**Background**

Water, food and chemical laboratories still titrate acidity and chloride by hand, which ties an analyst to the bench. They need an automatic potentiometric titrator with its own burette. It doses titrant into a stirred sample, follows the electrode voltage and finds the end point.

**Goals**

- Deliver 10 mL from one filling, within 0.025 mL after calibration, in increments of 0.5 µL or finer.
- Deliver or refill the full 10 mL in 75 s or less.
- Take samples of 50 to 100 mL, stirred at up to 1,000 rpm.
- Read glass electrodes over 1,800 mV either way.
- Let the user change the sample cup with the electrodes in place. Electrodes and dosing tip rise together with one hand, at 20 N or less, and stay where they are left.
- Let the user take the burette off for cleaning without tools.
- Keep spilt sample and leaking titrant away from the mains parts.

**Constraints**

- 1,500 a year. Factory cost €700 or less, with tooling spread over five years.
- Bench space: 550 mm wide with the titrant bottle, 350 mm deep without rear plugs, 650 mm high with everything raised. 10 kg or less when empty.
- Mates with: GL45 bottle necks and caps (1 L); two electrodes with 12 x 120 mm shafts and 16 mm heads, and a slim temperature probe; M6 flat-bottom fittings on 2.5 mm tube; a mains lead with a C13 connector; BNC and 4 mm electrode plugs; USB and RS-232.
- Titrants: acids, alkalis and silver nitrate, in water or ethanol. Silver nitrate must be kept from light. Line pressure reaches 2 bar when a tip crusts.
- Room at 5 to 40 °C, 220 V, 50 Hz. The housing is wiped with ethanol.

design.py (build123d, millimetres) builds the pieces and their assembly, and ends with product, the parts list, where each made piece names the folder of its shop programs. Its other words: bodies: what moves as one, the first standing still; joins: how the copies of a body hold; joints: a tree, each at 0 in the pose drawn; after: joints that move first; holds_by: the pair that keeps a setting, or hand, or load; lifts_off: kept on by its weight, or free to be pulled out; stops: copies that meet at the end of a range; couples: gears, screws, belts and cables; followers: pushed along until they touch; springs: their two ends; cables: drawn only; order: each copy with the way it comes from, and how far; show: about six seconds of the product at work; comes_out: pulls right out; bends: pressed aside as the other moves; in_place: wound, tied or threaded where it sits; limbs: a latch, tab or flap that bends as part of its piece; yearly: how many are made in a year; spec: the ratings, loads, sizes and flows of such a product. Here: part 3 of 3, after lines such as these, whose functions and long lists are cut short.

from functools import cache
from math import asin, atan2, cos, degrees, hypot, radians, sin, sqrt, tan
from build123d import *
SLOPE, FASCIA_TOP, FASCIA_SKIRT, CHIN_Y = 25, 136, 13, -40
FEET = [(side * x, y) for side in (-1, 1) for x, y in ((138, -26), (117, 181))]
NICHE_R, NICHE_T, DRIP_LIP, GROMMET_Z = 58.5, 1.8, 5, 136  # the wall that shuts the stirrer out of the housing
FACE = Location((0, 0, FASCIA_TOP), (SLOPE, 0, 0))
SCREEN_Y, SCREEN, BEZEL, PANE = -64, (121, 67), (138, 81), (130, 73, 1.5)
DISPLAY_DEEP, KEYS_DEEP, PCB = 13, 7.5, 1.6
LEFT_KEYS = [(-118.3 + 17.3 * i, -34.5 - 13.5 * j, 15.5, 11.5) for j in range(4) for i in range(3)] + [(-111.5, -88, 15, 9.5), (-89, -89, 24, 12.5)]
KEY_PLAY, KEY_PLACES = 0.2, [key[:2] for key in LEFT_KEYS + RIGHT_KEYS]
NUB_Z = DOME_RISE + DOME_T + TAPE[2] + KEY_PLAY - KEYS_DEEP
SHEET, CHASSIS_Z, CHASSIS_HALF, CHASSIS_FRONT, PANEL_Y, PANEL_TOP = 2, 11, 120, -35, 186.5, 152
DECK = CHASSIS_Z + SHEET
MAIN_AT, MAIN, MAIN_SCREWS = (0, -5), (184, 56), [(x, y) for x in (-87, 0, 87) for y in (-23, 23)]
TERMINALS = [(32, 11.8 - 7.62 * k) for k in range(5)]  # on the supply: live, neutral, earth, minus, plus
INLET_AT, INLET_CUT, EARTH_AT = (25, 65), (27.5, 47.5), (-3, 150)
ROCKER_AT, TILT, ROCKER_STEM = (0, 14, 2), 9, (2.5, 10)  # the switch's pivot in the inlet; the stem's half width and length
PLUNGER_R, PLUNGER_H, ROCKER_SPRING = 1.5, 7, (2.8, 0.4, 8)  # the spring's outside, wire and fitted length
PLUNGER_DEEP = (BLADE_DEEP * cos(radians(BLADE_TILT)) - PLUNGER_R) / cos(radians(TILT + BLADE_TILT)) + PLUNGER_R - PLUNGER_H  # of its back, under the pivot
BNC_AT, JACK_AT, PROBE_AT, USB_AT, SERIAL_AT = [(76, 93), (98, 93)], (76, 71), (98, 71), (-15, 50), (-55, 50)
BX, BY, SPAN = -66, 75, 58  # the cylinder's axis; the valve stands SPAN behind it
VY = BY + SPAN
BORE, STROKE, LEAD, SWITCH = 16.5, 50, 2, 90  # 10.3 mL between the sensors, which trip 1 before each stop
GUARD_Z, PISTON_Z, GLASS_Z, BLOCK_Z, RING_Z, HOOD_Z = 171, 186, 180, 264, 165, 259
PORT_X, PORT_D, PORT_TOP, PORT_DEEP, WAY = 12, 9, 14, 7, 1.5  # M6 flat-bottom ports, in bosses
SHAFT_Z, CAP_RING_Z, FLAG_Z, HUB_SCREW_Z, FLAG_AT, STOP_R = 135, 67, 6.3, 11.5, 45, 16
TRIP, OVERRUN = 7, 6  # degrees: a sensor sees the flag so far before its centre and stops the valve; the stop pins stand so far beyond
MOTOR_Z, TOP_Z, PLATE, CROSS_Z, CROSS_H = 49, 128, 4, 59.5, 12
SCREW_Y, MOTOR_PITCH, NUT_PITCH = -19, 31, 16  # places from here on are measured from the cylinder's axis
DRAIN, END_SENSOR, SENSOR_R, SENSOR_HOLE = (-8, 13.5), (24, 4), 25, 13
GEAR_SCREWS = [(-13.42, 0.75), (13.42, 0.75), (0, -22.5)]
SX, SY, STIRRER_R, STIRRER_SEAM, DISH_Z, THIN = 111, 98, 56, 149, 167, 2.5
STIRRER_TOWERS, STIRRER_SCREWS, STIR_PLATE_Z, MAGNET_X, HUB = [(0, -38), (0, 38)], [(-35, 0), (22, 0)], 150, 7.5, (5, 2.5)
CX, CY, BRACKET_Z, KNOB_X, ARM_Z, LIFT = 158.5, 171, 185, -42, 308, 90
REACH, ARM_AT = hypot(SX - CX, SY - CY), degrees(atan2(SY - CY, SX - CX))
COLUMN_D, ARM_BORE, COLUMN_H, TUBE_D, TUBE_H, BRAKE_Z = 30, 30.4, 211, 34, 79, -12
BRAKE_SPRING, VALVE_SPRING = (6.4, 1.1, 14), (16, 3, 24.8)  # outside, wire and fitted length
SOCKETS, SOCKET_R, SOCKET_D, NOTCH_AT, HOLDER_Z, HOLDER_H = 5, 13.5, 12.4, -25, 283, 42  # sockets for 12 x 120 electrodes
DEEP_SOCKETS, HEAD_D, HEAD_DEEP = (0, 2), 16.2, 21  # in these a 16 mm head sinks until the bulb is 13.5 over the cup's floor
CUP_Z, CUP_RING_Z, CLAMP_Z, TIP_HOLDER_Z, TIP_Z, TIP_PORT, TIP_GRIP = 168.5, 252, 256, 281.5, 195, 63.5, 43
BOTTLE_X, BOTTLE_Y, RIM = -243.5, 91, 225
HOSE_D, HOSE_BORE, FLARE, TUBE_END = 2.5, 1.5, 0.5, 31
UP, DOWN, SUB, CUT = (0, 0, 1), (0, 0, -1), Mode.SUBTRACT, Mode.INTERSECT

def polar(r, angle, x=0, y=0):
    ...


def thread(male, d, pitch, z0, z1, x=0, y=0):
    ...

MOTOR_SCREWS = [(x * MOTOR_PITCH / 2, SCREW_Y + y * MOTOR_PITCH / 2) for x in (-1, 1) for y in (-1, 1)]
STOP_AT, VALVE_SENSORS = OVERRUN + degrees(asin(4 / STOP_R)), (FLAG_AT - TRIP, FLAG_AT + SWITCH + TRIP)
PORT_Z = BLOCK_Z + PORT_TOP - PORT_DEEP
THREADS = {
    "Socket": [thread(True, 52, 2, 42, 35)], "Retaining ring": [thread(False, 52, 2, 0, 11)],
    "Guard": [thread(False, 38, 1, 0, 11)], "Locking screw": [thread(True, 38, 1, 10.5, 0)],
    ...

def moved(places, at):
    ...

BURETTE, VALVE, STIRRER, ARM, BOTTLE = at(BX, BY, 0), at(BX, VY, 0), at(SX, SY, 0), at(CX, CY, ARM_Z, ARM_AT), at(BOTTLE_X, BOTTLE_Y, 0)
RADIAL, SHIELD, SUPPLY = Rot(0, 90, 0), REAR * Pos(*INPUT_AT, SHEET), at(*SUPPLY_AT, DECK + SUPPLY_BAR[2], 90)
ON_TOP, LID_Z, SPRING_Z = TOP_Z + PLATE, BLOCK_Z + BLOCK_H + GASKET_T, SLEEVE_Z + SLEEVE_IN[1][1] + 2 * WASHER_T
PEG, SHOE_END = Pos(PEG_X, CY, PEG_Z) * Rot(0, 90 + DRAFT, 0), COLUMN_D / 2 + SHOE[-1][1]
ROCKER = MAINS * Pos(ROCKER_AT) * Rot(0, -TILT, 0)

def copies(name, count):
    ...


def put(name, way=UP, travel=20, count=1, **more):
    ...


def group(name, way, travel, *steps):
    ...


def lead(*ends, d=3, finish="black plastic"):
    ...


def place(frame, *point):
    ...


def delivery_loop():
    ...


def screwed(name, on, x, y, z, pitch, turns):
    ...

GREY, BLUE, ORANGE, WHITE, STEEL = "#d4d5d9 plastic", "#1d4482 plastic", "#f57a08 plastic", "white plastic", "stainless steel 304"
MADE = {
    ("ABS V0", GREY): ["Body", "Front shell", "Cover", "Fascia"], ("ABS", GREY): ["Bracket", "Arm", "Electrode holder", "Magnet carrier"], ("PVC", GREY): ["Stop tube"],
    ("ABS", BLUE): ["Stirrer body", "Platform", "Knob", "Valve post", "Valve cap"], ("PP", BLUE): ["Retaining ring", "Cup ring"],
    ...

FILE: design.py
STANDARD = {
    "FOOT 16x4": ["Foot"], "TAPPING 3.5x13": ["Cover screw", "Platform screw", "Stirrer screw"], "TAPPING 2.9x9.5": ["Display screw", "Fascia screw", "Hood screw"], "TAPPING 2.2x6.5": ["Key board screw"],
    "ISO7380 M3x6": ["Main board screw", "Input board screw", "Valve motor screw"], "ISO7380 M3x8": ["Stepper screw", "Sensor screw"],
    "ISO7380 M3x10": ["Lead nut screw", "Supply screw"], "ISO7380 M3x20": ["Block screw"], "ISO7380 M4x10": ["Pillar foot screw"],
    "ISO7380 M4x12": ["Chassis screw", "Pillar top screw", "Rod foot screw", "Rod top screw", "Socket screw"], "ISO7380 M5x20": ["Push rod screw"], "ISO7045 M2x4": ["Stirrer motor screw"],
    "ISO4762 M4x20": ["Flag screw"], "ISO4026 M2x4": ["Carrier screw"], "ISO4026 M4x8": ["Coupling screw"], "ISO4026 M4x4": ["Hub screw"], "ISO4762 M4x8": ["Stand peg"],
    "ISO4032 M3": ["Shield nut"], "ISO4032 M4": ["Earth nut", "Peg nut"], "ISO4032 M5": ["Stud nut"], "ISO7089 M8": ["Seat washer"], "ISO2338 2x6": ["Key pin"],
    "CLINCH M4": ["Chassis nut"], "STUD M3x8": ["Shield stud"], "STUD M4x10": ["Earth stud"], "STUD M5x30": ["Stand stud"],
    "ISO7089 M3": ["Supply washer"], "ISO2338 4x16": ["Stop pin"], "ISO2338 2x5": ["Rotor pin"], "STANDOFF M3x8": ["Main standoff"], "STANDOFF M3x16": ["Input standoff"],
    "INSERT M5x8": ["Knob insert"], "MAGNET 10x5": ["Magnet"], "ORING 17x1.5": ["Cylinder ring"], "ORING 7.5x1.5": ["Cap ring"],
    "ORING 8x1.5": ["Tip ring"], "ORING 11x2": ["Piston ring"], "ORING 53x2.5": ["Socket ring"]}
STEPPER, GEAR_MOTOR, STIR_MOTOR = "lead screw stepper motor 17 x 34, 1.3 A, Tr8 x 2, cut to 80 long", "gear motor 37 mm, 12 V, 20 rpm, 0.9 N m", "small brushed DC motor 300, 6 V, 5000 rpm"
INLET = "IEC appliance inlet with rocker switch and fuse, C14, 10 A, snap-in, 2 mm; toggle 2 N/mm, free length 10"
SENSOR = "flat inductive proximity sensor 25 x 8 x 5, 12 V, NPN, range 2.5 mm"
UNITS = {  # bought as, material, finish, grams, threads
    "Stepper": (STEPPER, "steel", "black paint", 214, [thread(False, 3, 0.5, 0, -4.5, x, y - SCREW_Y) for x, y in MOTOR_SCREWS]),
    "Lead screw": (STEPPER, STEEL, "steel", 30, [thread(True, 8, LEAD, 3, 80)]), "Lead nut": ("flanged brass lead nut Tr8 x 2", "brass", "brass", 14, [thread(False, 8, LEAD, -10, 5)]),
    "Valve motor": (GEAR_MOTOR, "steel", "zinc steel", 163, [thread(False, 3, 0.5, 0, -3, x, y) for x, y in GEAR_SCREWS]), "Valve motor shaft": (GEAR_MOTOR, "steel", "steel", 7, []),
    "Stirrer motor": (STIR_MOTOR, "steel", "zinc steel", 22, [thread(False, 2, 0.4, 0, -3, x) for x in (-8.5, 8.5)]), "Stirrer motor shaft": (STIR_MOTOR, "steel", "steel", 0.3, []),
    "Power supply": ("enclosed power supply 12 V 25 W, 2.1 A, 78 x 51 x 28", "aluminium", "aluminium", 170, [thread(False, 3, 0.5, 0, 2, x) for x in (-27.5, 27.5)]),
    "Mains inlet": (INLET, "PA6", "black plastic", 27, []), "Mains rocker": (INLET, "PC", "red plastic", 1.5, []), "Earth tag": ("earth ring terminal M4", "brass", "tin", 0.6, []),
    "Rocker spring": (INLET, "spring steel", "steel", 0.08, []), "Rocker plunger": (INLET, "PA6", WHITE, 0.04, []), "Contact blade": (INLET, "brass", "silver", 0.25, []),
    "Key tape": ("self-adhesive polyester tape 13 x 5 x 0.05", "PET", "clear", 0.005, []),
    "Earth lock washer": ("spring lock washer M4, DIN 127 B, 4.1 x 7.6 x 0.9", "zinc steel", "zinc steel", 0.2, []),
    "Display": ("graphic LCD module 240 x 128, backlit, SPI, 5 V 0.5 W", "glass", "#bdb8ee plastic", 130, []),
    "End sensor": (SENSOR, "PBT", "black plastic", 4, []), "Valve sensor": (SENSOR, "PBT", "black plastic", 4, []),
    "Electrode socket": ("insulated BNC panel socket", "brass", "nickel", 5, [thread(True, 9.5, 0.8, 0, -10)]), "Electrode socket nut": ("BNC nut 3/8-32", "brass", "nickel", 1.2, [thread(False, 9.5, 0.8, 0, 2.2)]),
    "Reference socket": ("insulated 4 mm panel socket, M8", "PA6", "black plastic", 4, [thread(True, 8, 0.75, 0, -10)]), "Probe socket": ("3.5 mm panel jack for the temperature probe, M8", "PA6", "black plastic", 3, [thread(True, 8, 0.75, 0, -10)]),
    "Socket nut": ("panel nut M8 x 0.75", "brass", "nickel", 0.6, [thread(False, 8, 0.75, 0, 2)]),
    "USB socket": ("round USB-C panel socket, M16", "PA6", "black plastic", 6, [thread(True, 16, 1, 0, -10)]), "USB socket nut": ("panel nut M16 x 1", "PA6", "black plastic", 1, [thread(False, 16, 1, 0, 3)]),
    "Serial socket": ("D-sub 9 panel socket", "steel", "nickel", 7, []), "Jack post": ("D-sub jack post 4-40 UNC", "brass", "nickel", 1, [thread(True, 2.85, 0.635, 0, -7.9)]),
    "Serial nut": ("small hexagon nut 4-40 UNC", "brass", "nickel", 0.2, [thread(False, 2.85, 0.635, 0, 1.6)]),
    "Grommet": ("rubber grommet for a 5 mm hole, 5 x 3, 2 mm panel", "rubber", "black rubber", 0.2, []), "Spigot ring": ("FFKM O-ring 14 x 1.5", "rubber FFKM", "black rubber", 0.2, []),
    "Thrust washer": ("ptfe washer M8, 8.4 x 16 x 1.6", "PTFE", WHITE, 0.5, []), "Stir bar": ("PTFE-coated magnetic stir bar 20 x 7", "PTFE", WHITE, 3, []),
    "Drain hose": ("silicone hose 6 x 4", "silicone", WHITE, 2, []), "Tube sleeve": ("silicone hose 10 x 7", "silicone", WHITE, 0.6, []), "Channel ring": ("FFKM O-ring 41 x 1.5, laid in an oval", "rubber FFKM", "black rubber", 0.4, []),
    "Suction tube": ("black FEP tube 2.5 x 1.5, flared at one end", "FEP", "black plastic", 5, []), "Delivery tube end": ("flared end of the black FEP delivery tube 2.5 x 1.5", "FEP", "black plastic", 0.25, [])}
PIECES = {name: {"folder": name.lower().replace(" ", "_"), "material": material, "finish": finish} for (material, finish), names in MADE.items() for name in names}
PIECES |= {name: {"bought": size} for size, names in STANDARD.items() for name in names}
PIECES |= {name: dict(zip(("bought", "material", "finish", "grams", "threads"), unit)) for name, unit in UNITS.items()}
for name, threads in THREADS.items():
    PIECES[name]["threads"] = threads
for name in ("Block screw", "Coupling screw", "Rotor pin", "Key pin", "Seat washer", "Hood screw"):
    PIECES[name] |= {"material": STEEL, "finish": "stainless steel"}
for name in ("Clamping ring", "Key dome", "Key tape"):
    PIECES[name]["flexible"] = True
PIECES["Suction tube"] |= {"flexible": True, "tube": HOSE_D}

LEFT, RIGHT, FRONT, BACK = (-1, 0, 0), (1, 0, 0), (0, -1, 0), (0, 1, 0)
BEHIND, OUTWARD = (0, sin(radians(SLOPE)), -cos(radians(SLOPE))), (*polar(-1, ARM_AT), 0)
BOARD_Z, KNOB_AT, ENTER = CHASSIS_Z + 8 + PCB, (CX + KNOB_X, CY), LEFT_KEYS[-1]
ENTER_DOME, ENTER_TAPE = (f"{name}-{len(LEFT_KEYS)}" for name in ("Key dome", "Key tape"))
MAIN_PLUGS = {"display": (-20, -21), "left keys": (-52, -21), "right keys": (17, -21), "power": (72, 21), "stepper": (-72, 21), "valve": (-57, 21), "stirrer": (56, 21),
              "low": (-44, 21), "high": (-31, 21), "dose": (-18, 21), "fill": (12, 21), "input": (27, 21), "serial": (42, 21), "usb": (42, -21)}
KEY_PLUGS, INPUT_PLUGS = {"left keys": (-105, -20), "right keys": (107, -20)}, {"input": (-23.5, 13), "electrodes": (0, -22)}


def terminal(k):
    return place(SUPPLY, *TERMINALS[k], 17.5), FRONT


def plug(name):
    return (*moved([MAIN_PLUGS[name]], MAIN_AT)[0], BOARD_Z), UP


def key_board(side, keys):
    laid = [put([f"{name}-{k + 1}" for k in keys], [-v for v in BEHIND], 5) for name in ("Key dome", "Key tape")]
    return group(f"{side.lower()} keys", BEHIND, 20, put(f"{side} key board"), *laid)


product = {
    "name": "Automatic potentiometric titrator with 10 mL piston burette", "yearly": 1500, "pieces": PIECES,
    "bodies": {
        "frame": [], "lead screw": ["Lead screw-1"],
        "piston": ["Crosspiece-1", "Lead nut-1", *copies("Lead nut screw", 2), *copies("Bush", 4), "Push rod-1", "Push rod screw-1", "Piston rod-1", "Piston ring-1", "Piston head-1"],
        "valve": ["Valve motor shaft-1", "Valve shaft-1", "Flag screw-1", "Hub screw-1", "Cap ring-1", "Valve cap-1", "Coupling-1", "Coupling screw-1", "Spindle-1", *copies("Rotor pin", 2), "Rotor-1"],
        "stirrer": ["Stirrer motor shaft-1", "Magnet carrier-1", "Carrier screw-1", *copies("Magnet", 2)],
        "arm": ["Arm-1", "Brake shoe-1", "Brake spring-1", "Key screw-1", "Electrode holder-1", "Tip holder-1", "Tip ring-1", "Tip-1", "Fitting-3", "Delivery tube end-2", "Clamping ring-1", "Spacer-1"],
        "cup ring": ["Cup ring-1"], "cup": ["Cup-1"], "bar": ["Stir bar-1"], "knob": ["Knob-1", "Knob insert-1"], "burette ring": ["Retaining ring-1"],
        "fitting": ["Fitting-1"], "bottle cap": ["Bottle cap-1"], "rocker": ["Mains rocker-1", "Rocker spring-1"], "plunger": ["Rocker plunger-1"]},
    "joins": [  # the flag, hub, coupling and push rod screws, all in steel, also take thread lock
        *[[c, "Front shell-1" if y < 0 else "Body-1", "glue"] for c, (x, y) in zip(copies("Foot", 4), FEET)], *[[c, "Magnet carrier-1", "glue"] for c in copies("Magnet", 2)],
        *[[c, "Chassis-1", "glue"] for c in copies("Supply bar", 2)],  # silicone sealant
        *[[a + "-1", b + "-1", "glue"] for a, b in (("Pane", "Fascia"), ("Valve post", "Cover"), ("Column", "Bracket"), ("Column cap", "Column"), ("Electrode holder", "Arm"))],
        *[[c, "Chassis-1", "press"] for c in copies("Main standoff", 6) + copies("Input standoff", 4) + copies("Chassis nut", 6) + copies("Shield stud", 2) + ["Earth stud-1"]],
        *[[f"Key tape-{k + 1}", c, "glue"] for k in range(len(KEY_PLACES)) for c in (f"Key dome-{k + 1}", "Left key board-1" if k < len(LEFT_KEYS) else "Right key board-1")],
        ["Mains inlet-1", "Chassis-1", "snap"], ["Knob-1", "Knob insert-1", "overmould"],
        *[[c, host, "press"] for name, n, host in (("Bush", 4, "Crosspiece-1"), ("Stop pin", 2, "Top plate-1"), ("Rotor pin", 2, "Spindle-1"), ("Key pin", 1, "Socket-1")) for c in copies(name, n)],
        *[[a + "-1", b + "-1", "press"] for a, b in (  # the stud is clinched, and the others push together by hand
            ("Stand stud", "Backing plate"), ("Valve cap", "Cap ring"), ("Drain hose", "Drip collar"),
            ("Tip ring", "Electrode holder"), ("Tip", "Tip holder"), ("Tube sleeve", "Bottle insert"), ("Drying tube", "Tube sleeve"), ("Plug", "Drying tube"))],
        ["Drip collar-1", "Top plate-1", "rests"], ["Stop tube-1", "Bracket-1", "rests"], ["Light shield-1", "Locking screw-1", "rests"]],
    "joints": [
        {"name": "lead screw", "type": "hinge", "on": "frame", "moves": "lead screw", "at": [BX, BY + SCREW_Y, MOTOR_Z], "axis": DOWN, "range": [0, 360 * STROKE / LEAD]},
        {"name": "piston", "type": "slide", "on": "frame", "moves": "piston", "at": [BX, BY, PISTON_Z], "axis": UP, "range": [0, STROKE]},
        {"name": "valve", "type": "hinge", "on": "frame", "moves": "valve", "at": [BX, VY, TOP_Z], "axis": UP, "range": [-OVERRUN, SWITCH + OVERRUN]},
        {"name": "stirrer", "type": "hinge", "on": "frame", "moves": "stirrer", "at": [SX, SY, STIR_PLATE_Z], "axis": UP},
        {"name": "lift", "type": "slide", "on": "frame", "moves": "arm", "at": [CX, CY, ARM_Z], "axis": UP, "range": [0, LIFT], "holds_by": ["Brake shoe-1", "Column-1"]},
        screwed("cup ring", "arm", SX, SY, CUP_RING_Z, 2, -5.25),
        {"name": "cup", "type": "slide", "on": "arm", "moves": "cup", "at": [SX, SY, CUP_Z], "axis": DOWN, "range": [0, 75], "comes_out": True, "after": {"lift": LIFT, "cup ring": -180}, "holds_by": ["Clamping ring-1", "Cup-1"]},
        {"name": "bar", "type": "hinge", "on": "cup", "moves": "bar", "at": [SX, SY, CUP_Z + 2], "axis": UP, "lifts_off": True},  # it lies loose, and the magnets centre and turn it
        screwed("knob", "frame", *KNOB_AT, BRACKET_Z, 0.8, 6.25), screwed("burette ring", "frame", BX, BY, RING_Z, 2, 3.5),
        screwed("fitting", "frame", BX - PORT_X, VY, PORT_Z, 1, 5), screwed("bottle cap", "frame", BOTTLE_X, BOTTLE_Y, RIM, 4, 4),  # the other two fittings unscrew alike
        {"name": "rocker", "type": "hinge", "on": "frame", "moves": "rocker", "at": place(ROCKER, 0, 0, 0), "axis": UP, "range": [0, 2 * TILT], "holds_by": ["Rocker plunger-1", "Contact blade-1"]},
        {"name": "plunger", "type": "slide", "on": "rocker", "moves": "plunger", "at": place(ROCKER, 0, 0, -PLUNGER_DEEP), "axis": list(Plane(ROCKER).z_dir), "range": [0, 0.8]}],
    "stops": [  # in use, sensors end the runs of piston and valve before their stops
        {"joint": "piston", "at": 0, "between": ["Bush-1", "Motor plate-1"]}, {"joint": "piston", "at": STROKE, "between": ["Bush-3", "Top plate-1"]},
        {"joint": "valve", "at": -OVERRUN, "between": ["Flag screw-1", "Stop pin-1"]}, {"joint": "valve", "at": SWITCH + OVERRUN, "between": ["Flag screw-1", "Stop pin-2"]},
        {"joint": "lift", "at": 0, "between": ["Arm-1", "Stop tube-1"]}, {"joint": "lift", "at": LIFT, "between": ["Key screw-1", "Column-1"]},
        *[{"joint": "rocker", "at": end, "between": ["Mains rocker-1", "Mains inlet-1"]} for end in (0, 2 * TILT)]],
    "followers": [{"joint": "plunger", "between": ["Rocker plunger-1", "Contact blade-1"], "toward": -1}],
    "couples": [{"follows": "piston", "drive": "lead screw", "ratio": LEAD / 360, "between": ["Lead nut-1", "Lead screw-1"]}],
    "limbs": [{"name": "enter key", "of": "Left keypad-1", "box": [[ENTER[0] - 11.8, ENTER[1] - 6, NUB_Z - 0.1], [ENTER[0] + 11.8, ENTER[1] + 6, 1.5]], "at": place(FACE, ENTER[0], ENTER[1] + 6, -0.2), "axis": RIGHT, "range": [0, 6]}],  # all nineteen keys sink 0.6 at their middles
    "bends": [["Clamping ring-1", "Cup-1"], [ENTER_DOME, "Left keypad-1"], [ENTER_TAPE, "Left keypad-1"]],
    "springs": [
        {"copy": "Rocker spring-1", "from": ["plunger", place(ROCKER, 0, 0, -PLUNGER_DEEP)], "to": ["rocker", place(ROCKER, 0, 0, ROCKER_SPRING[2] - PLUNGER_DEEP)]},
        {"copy": "Valve spring-1", "from": ["frame", [BX, VY, SPRING_Z]], "to": ["valve", [BX, VY, SPRING_Z + VALVE_SPRING[2]]]},
        {"copy": "Brake spring-1", "from": ["arm", place(ARM, SHOE_END, 0, BRAKE_Z)], "to": ["arm", place(ARM, SHOE_END + BRAKE_SPRING[2], 0, BRAKE_Z)]}],

    "cables": [
        {"d": HOSE_D, "finish": "black plastic", "through": [["frame" if k < 4 else "arm", point, way] for k, (point, way) in enumerate(delivery_loop())]},
        lead(((21, 154.5, 82.5), FRONT), terminal(0), d=2.2, finish="brown plastic"), lead(((29, 154.5, 82.5), FRONT), terminal(1), d=2.2, finish="blue plastic"),
        lead(((25, 154.5, 53.5), FRONT), ((EARTH_AT[0] + 10, EARTH_AT[1], DECK + 0.8), DOWN), d=2.2, finish="green plastic"),
        lead(((EARTH_AT[0] + 8, EARTH_AT[1], DECK + 0.8), UP), terminal(2), d=2.2, finish="green plastic"),
        *[lead(((MAIN_AT[0] + MAIN_PLUGS["power"][0] + dx, 16, BOARD_Z), UP), ((x, 50, 55), BACK), ((x, 140, 48), DOWN), terminal(k), d=2, finish=colour) for dx, x, k, colour in ((-2, 30, 3, "black plastic"), (2, 37, 4, "red plastic"))],
        *[lead(plug(name), *ends) for name, ends in {
            "stepper": [((BX, BY + SCREW_Y - 21.15, 22), BACK)],
            "valve": [((-12, 30, 40), BACK), ((-30, 110, 45), BACK), ((BX + 12, VY - 7, TOP_Z - 63.3), UP)],
            "stirrer": [((80, 18, 45), RIGHT), ((106, 26, 24), RIGHT), ((SX + 4, 22, 110), UP), ((SX, SY - NICHE_R - 6, GROMMET_Z), BACK),  # it hangs in a drip loop
                        ((SX, SY - STIRRER_R + 3, GROMMET_Z), BACK), ((SX - 13, SY - 38, 128), BACK), ((SX - 8, SY, STIR_PLATE_Z - 14.8), UP)],
            "low": [((-10, 40, 50), BACK), ((-25, 110, 56), LEFT), ((BX + END_SENSOR[0], BY + 24, 55.5), FRONT)],
            "high": [((-8, 45, 80), BACK), ((-25, 110, 121), LEFT), ((BX + END_SENSOR[0], BY + 24, TOP_Z - 2.5), FRONT)],
            "dose": [((-6, 60, 90), BACK), ((-12, 176, 130), UP), ((*polar(SENSOR_R + 20, VALVE_SENSORS[0], BX, VY), ON_TOP + 2.5), FRONT)],
            "fill": [((-4, 70, 80), BACK), ((-2, 162, 112), BACK), ((-25, 176, 120), LEFT), ((-100, 177, 130), LEFT), ((*polar(SENSOR_R + 20, VALVE_SENSORS[1], BX, VY), ON_TOP + 2.5), FRONT)],
            "input": [((40, 70, 75), BACK), ((44, 152, 95), BACK), (place(SHIELD, *INPUT_PLUGS["input"], 16 + PCB), RIGHT)],
            "serial": [((-5, 60, 50), BACK), ((-15, 135, 50), BACK), ((SERIAL_AT[0], PANEL_Y - 9, SERIAL_AT[1]), BACK)],
            "usb": [((0, 70, 60), BACK), ((USB_AT[0], PANEL_Y - 13.5, USB_AT[1]), BACK)],
            "display": [(place(FACE, 0, SCREEN_Y + 33, -DISPLAY_DEEP - PCB - 6), UP)],
            **{name: [(place(FACE, *p, -KEYS_DEEP - PCB), UP)] for name, p in KEY_PLUGS.items()}}.items()],
        *[lead(((x, PANEL_Y - 13, z), DOWN), (place(SHIELD, *INPUT_PLUGS["electrodes"], 14), FRONT), d=1.8) for x, z in [*BNC_AT, JACK_AT, PROBE_AT]]],
    "order": [
        put("Body"), put("Grommet", FRONT, 8), put("Peg nut", UP, 50), put("Stand peg", RIGHT, 10), put("Front shell", FRONT), put("Foot", DOWN, 5, 4),
        *group("chassis", UP, 170,
               put("Chassis"), put("Chassis nut", UP, 5, 6), put("Earth stud", DOWN, 12), put("Shield stud", BACK, 10, 2),
               put("Main standoff", DOWN, 10, 6), put("Input standoff", BACK, 18, 4), put(["Mains inlet-1", "Mains rocker-1", "Rocker spring-1", "Rocker plunger-1", "Contact blade-1"], BACK, 35),
               put([*copies("Electrode socket", 2), "Reference socket-1", "Probe socket-1", "USB socket-1", "Serial socket-1"], BACK), put("Jack post", BACK, 10, 2),
               put([*copies("Electrode socket nut", 2), *copies("Socket nut", 2), "USB socket nut-1", *copies("Serial nut", 2)], FRONT),
               put("Input board", FRONT), put("Input board screw", FRONT, 8, 4), put("Shield", FRONT, 30), put("Shield nut", FRONT, 8, 2),
               put("Supply bar", UP, 20, 2), put("Power supply"), put("Supply washer", DOWN, 6, 2), put("Supply screw", DOWN, 12, 2), put("Earth tag"), put("Earth lock washer"), put("Earth nut"), put("Main board"), put("Main board screw", UP, 8, 6),
               *group("drive", UP, 30,
                      put("Motor plate"), put(["Stepper-1", "Lead screw-1"], DOWN, 85), put("Stepper screw", UP, 10, 4), put(["End sensor-1"]), put(["Sensor screw-1"]),
                      put("Guide rod", UP, 10, 2), put("Rod foot screw", DOWN, 14, 2),
                      *group("carriage", UP, 80, put("Crosspiece"), put("Bush", DOWN, 10, 2), put(["Bush-3", "Bush-4"]), put("Lead nut"), put("Lead nut screw", UP, 12, 2), put("Push rod"), put("Push rod screw", DOWN, 22)),
                      *group("top", UP, 120,
                             put("Top plate"), put("Stop pin", UP, 10, 2), put(["End sensor-2"], DOWN), put(["Sensor screw-2"], DOWN), put("Socket"), put("Key pin"), put("Socket ring"), put("Socket screw", DOWN, 14, 3), put("Drip collar", UP, 60),
                             put(["Valve motor-1", "Valve motor shaft-1"], DOWN, 25), put("Valve motor screw", UP, 8, 3), put("Valve sensor", UP, 10, 2), put(["Sensor screw-3", "Sensor screw-4"]),
                             put("Valve shaft"), put("Cap ring"), put(["Flag screw-1", "Hub screw-1"], (*polar(1, FLAG_AT), 0), 8)),
                      put("Rod top screw", UP, 14, 2), put("Pillar", DOWN, 10, 4), put("Pillar top screw", UP, 14, 4), put("Drain hose", DOWN, 85)),
               put("Pillar foot screw", DOWN, 12, 4)),
        put("Chassis screw", DOWN, 14, 6),
        *group("stirrer", UP, 160,
               put("Stirrer body"),
               *group("stirrer drive", UP, 20, put("Stirrer plate"), put(["Stirrer motor-1", "Stirrer motor shaft-1"], DOWN), put("Stirrer motor screw", UP, 6, 2), put("Magnet carrier"), put("Carrier screw", BACK, 6), put("Magnet", UP, 8, 2)),
               put("Platform"), put("Platform screw", DOWN, 165, 2)),
        put("Stirrer screw", DOWN, 15, 2),
        *group("fascia", UP, 40,
               put("Fascia"), put(["Pane-1", "Left keypad-1", "Right keypad-1"], BEHIND),
               *key_board("Left", range(len(LEFT_KEYS))), *key_board("Right", range(len(LEFT_KEYS), len(KEY_PLACES))), put("Key board screw", BEHIND, 10, 7),
               put("Display", BEHIND), put("Display screw", BEHIND, 12, 4)),
        put("Fascia screw", BEHIND, 30, 2),
        *group("cover", UP, 90, put("Cover"), *group("stud", DOWN, 40, put("Backing plate"), put("Stand stud", DOWN, 32)), put("Stud nut", UP, 35), put("Valve post")),
        put("Cover screw", DOWN, 165, 4), put("Valve cap", UP, 35),
        {"group": "piston", "steps": [put("Piston rod"), put("Piston ring"), put("Piston head")]}, {"put": ["@piston"], "path": [[10, 0, 0], [0, 0, 15]]},
        *group("burette", UP, 50,
               put("Guard"), put("Retaining ring", UP, 105), put("Light shield", DOWN, 95), put("Cylinder", DOWN, 105), put("Cylinder ring", DOWN), put("Locking screw", DOWN),
               *group("block", UP, 20, put("Valve block"), put("Spigot ring", DOWN)),
               *group("valve", DOWN, 10,
                      put("Valve sleeve"), put("Thrust washer", UP, 40), put("Seat washer", UP, 40), put("Valve spring", UP, 40), put("Spindle", UP, 50), put("Rotor pin", UP, 10, 2), put("Rotor")),
               put("Block spacer", UP, 15, 8), put("Channel ring"), put("Channel gasket"), put("Clamp plate"), put("Block screw", UP, 22, 8),  # they bite before the spring does, and draw it in
               put("Coupling", DOWN, 10), put("Coupling screw", RIGHT, 12), put("Hood", UP, 25), put("Hood screw", BACK, 12)),
        *group("stand", UP, 90,
               put("Bracket"), put("Column", UP, 45), put("Stop tube", UP, 215),
               *group("arm", UP, 145, put("Arm"), put("Brake spring", OUTWARD, 62), put("Brake shoe", OUTWARD, 45), put("Electrode holder", UP, 30)),
               put("Key screw", OUTWARD, 8), put("Column cap"),
               *group("cup", DOWN, 30, put("Cup"), put("Stir bar", UP, 100), put("Clamping ring", DOWN, 100), put("Spacer"), put("Cup ring", DOWN, 115))),
        *group("knob", UP, 15, put("Knob insert"), put("Knob")),  # they leave the mould as one
        *group("tip", UP, 135, put("Tip holder"), put("Tip ring", DOWN), put("Tip", DOWN, 65)),
        put("Delivery tube end", UP, 20, 2), put("Fitting", UP, 36, 3),  # the fittings go on the tubes before these are flared
        *group("bottle", LEFT, 30, put("Bottle"), put("Bottle gasket"), put("Bottle insert"), put("Bottle cap", UP, 45), put("Tube sleeve"), put("Drying tube"), put("Plug")),
        {"put": ["Suction tube-1"], "in_place": "threaded"}],
    "show": [
        {"move": {"lift": LIFT}, "seconds": 0.8}, {"move": {"lift": 0}, "seconds": 0.8},
        {"move": {"lead screw": 360 * STROKE / LEAD, "stirrer": 2880, "bar": 2880}, "seconds": 2.5, "steady": True},
        {"move": {"valve": SWITCH}, "seconds": 0.4}, {"move": {"lead screw": 0}, "seconds": 1.3}, {"move": {"valve": 0}, "seconds": 0.4}],
    "spec": {
        "volts": 220, "watts": 25, "bar": 2, "rpm": 1100, "range_c": [5, 40], "meets": ["water", "ethanol"],
        "wetted": ["Bottle-1", "Bottle insert-1", "Suction tube-1", "Valve block-1", "Channel gasket-1", "Channel ring-1", "Spigot ring-1", "Rotor-1", "Cylinder-1", "Piston head-1", "Delivery tube end-1", "Tip holder-1", "Tip-1", "Cup-1", "Stir bar-1"],
        "mates": [["Bottle-1", "GL45 neck"], ["Bottle cap-1", "GL45 cap"], ["Electrode holder-1", "electrode 12 hole"], ["Valve block-1", "M6 port"], ["Fitting-1", "M6 fitting"]],
        "work": [{"drive": "lead screw", "by": "motor", "out": "piston", "travel": STROKE, "newtons": 100, "rated": 180}],
        "loads": [{"in": "Cylinder-1", "bar": 2}, {"on": "Arm-1", "newtons": 20, "way": DOWN, "at": place(ARM, 30, 0, 0)}, {"on": "Column-1", "newtons": 20, "way": BACK, "at": [CX, CY - COLUMN_D / 2, BRACKET_Z + COLUMN_H - 5]}],
        "flows": [
            {"of": "water", "bar": 2, "in": [BX, BY, 240], "out": [BX + PORT_X - 1, VY, PORT_Z - 1], "open": {"valve": 0}, "shut": {"valve": SWITCH}, "bore": 1},
            {"of": "water", "bar": 1, "in": [BX - PORT_X + 1, VY, PORT_Z - 1], "out": [BX, BY, 240], "open": {"valve": SWITCH}, "shut": {"valve": 0}, "bore": 1}],
        "acts": [
            {"act": "tighten the stand's knob", "joint": "knob", "from": 2250, "to": 0, "grip": "Knob-1", "at": [KNOB_AT[0] + 8.5, CY, BRACKET_Z + 9], "hold": "Column-1",
             "by": [["Knob insert-1", "Stand stud-1"], ["Knob-1", "Bracket-1"]], "curve": [[2250, 10], [60, 15], [0, 500]], "source": "worked"},
            {"act": "tighten the burette's ring", "joint": "burette ring", "from": 1260, "to": 0, "grip": "Retaining ring-1", "at": [BX + 29.3, BY, RING_Z + 9], "hold": "Guard-1",
             "by": [["Retaining ring-1", "Socket-1"], ["Retaining ring-1", "Guard-1"]], "curve": [[1260, 30], [30, 50], [0, 1000]], "source": "worked"},
            {"act": "fitting nut", "joint": "fitting", "from": 1800, "to": 0, "grip": "Fitting-1", "at": [BX - PORT_X - 4.9, VY, PORT_Z + 22], "hold": "Hood-1",
             "by": [["Fitting-1", "Valve block-1"], ["Fitting-1", "Suction tube-1"]], "curve": [[1800, 5], [60, 10], [0, 200]], "source": "worked"},
            {"act": "screw cap", "joint": "bottle cap", "from": 1440, "to": 0, "grip": "Bottle cap-1", "at": [BOTTLE_X + 26.3, BOTTLE_Y, RIM - 6], "hold": "Bottle-1",
             "by": [["Bottle cap-1", "Bottle-1"], ["Bottle cap-1", "Bottle insert-1"]], "curve": [[1440, 20], [30, 50], [0, 1500]], "source": "worked"},
            {"act": "seat an electrode", "mate": "electrode 12", "grip": "Electrode holder-1", "at": [*polar(SOCKET_R, NOTCH_AT, SX, SY), HOLDER_Z + HOLDER_H - HEAD_DEEP], "hold": "Arm-1",
             "by": ["the electrode's weight"], "curve": [[0, -0.4], [139, -0.4], [120 + HEAD_DEEP, 2]], "source": "worked"},
            {"act": "switch on", "joint": "rocker", "from": 0, "to": 2 * TILT, "grip": "Mains rocker-1", "at": [INLET_AT[0] - 6.5, PANEL_Y + 6, INLET_AT[1] + 14], "hold": "Body-1",
             "by": ["Rocker spring-1", ["Rocker plunger-1", "Contact blade-1"]], "curve": [[0, 0], [0.3, 32], [7, 29], [11, -8], [2 * TILT, -12]], "source": "worked"},
            {"act": "raise the head", "joint": "lift", "from": 0, "to": LIFT, "grip": "Arm-1", "at": place(ARM, 0, 19.7, -30), "hold": "Body-1",
             "by": [["Brake shoe-1", "Column-1"], ["Arm-1", "Column-1"], "Brake spring-1"], "curve": [[0, 0], [0.5, 14], [2, 13], [LIFT, 13]], "source": "worked"},
            {"act": "push the cup in", "joint": "cup", "from": 75, "to": 0, "grip": "Cup-1", "at": [SX + 25.6, SY, CUP_Z + 42], "hold": "Arm-1",
             "by": [["Clamping ring-1", "Cup-1"]], "curve": [[75, 0.6], [5, 0.6], [3, 2], [2.5, 0.9], [1.5, 0.9], [1, 0], [0, 0.6]], "source": "worked"},
            {"act": "tighten the cup ring", "joint": "cup ring", "from": -180, "to": 0, "grip": "Cup ring-1", "at": [SX + 34.8, SY, CUP_RING_Z + 12], "hold": "Cup-1",
             "by": [["Cup ring-1", "Arm-1"], ["Cup ring-1", "Clamping ring-1"]], "curve": [[-180, 30], [-90, 40], [0, 1200]], "source": "worked"},
            {"act": "lower the head", "joint": "lift", "from": LIFT, "to": 0, "grip": "Arm-1", "at": place(ARM, 0, 19.7, -30), "hold": "Body-1",
             "by": [["Brake shoe-1", "Column-1"], ["Arm-1", "Column-1"], "Brake spring-1"], "curve": [[LIFT, 0], [LIFT - 0.5, 9], [LIFT - 2, 8], [0, 8]], "source": "worked"},
            {"act": "key press", "joint": "enter key", "from": 0, "to": 6, "grip": "Left keypad-1", "at": place(FACE, *ENTER[:2], 1), "hold": "Body-1",
             "by": [ENTER_DOME], "curve": [[0, 0], [2, 0.4], [4.6, 2.6], [5.2, 2.1], [6, 3]], "source": "worked"}]}}
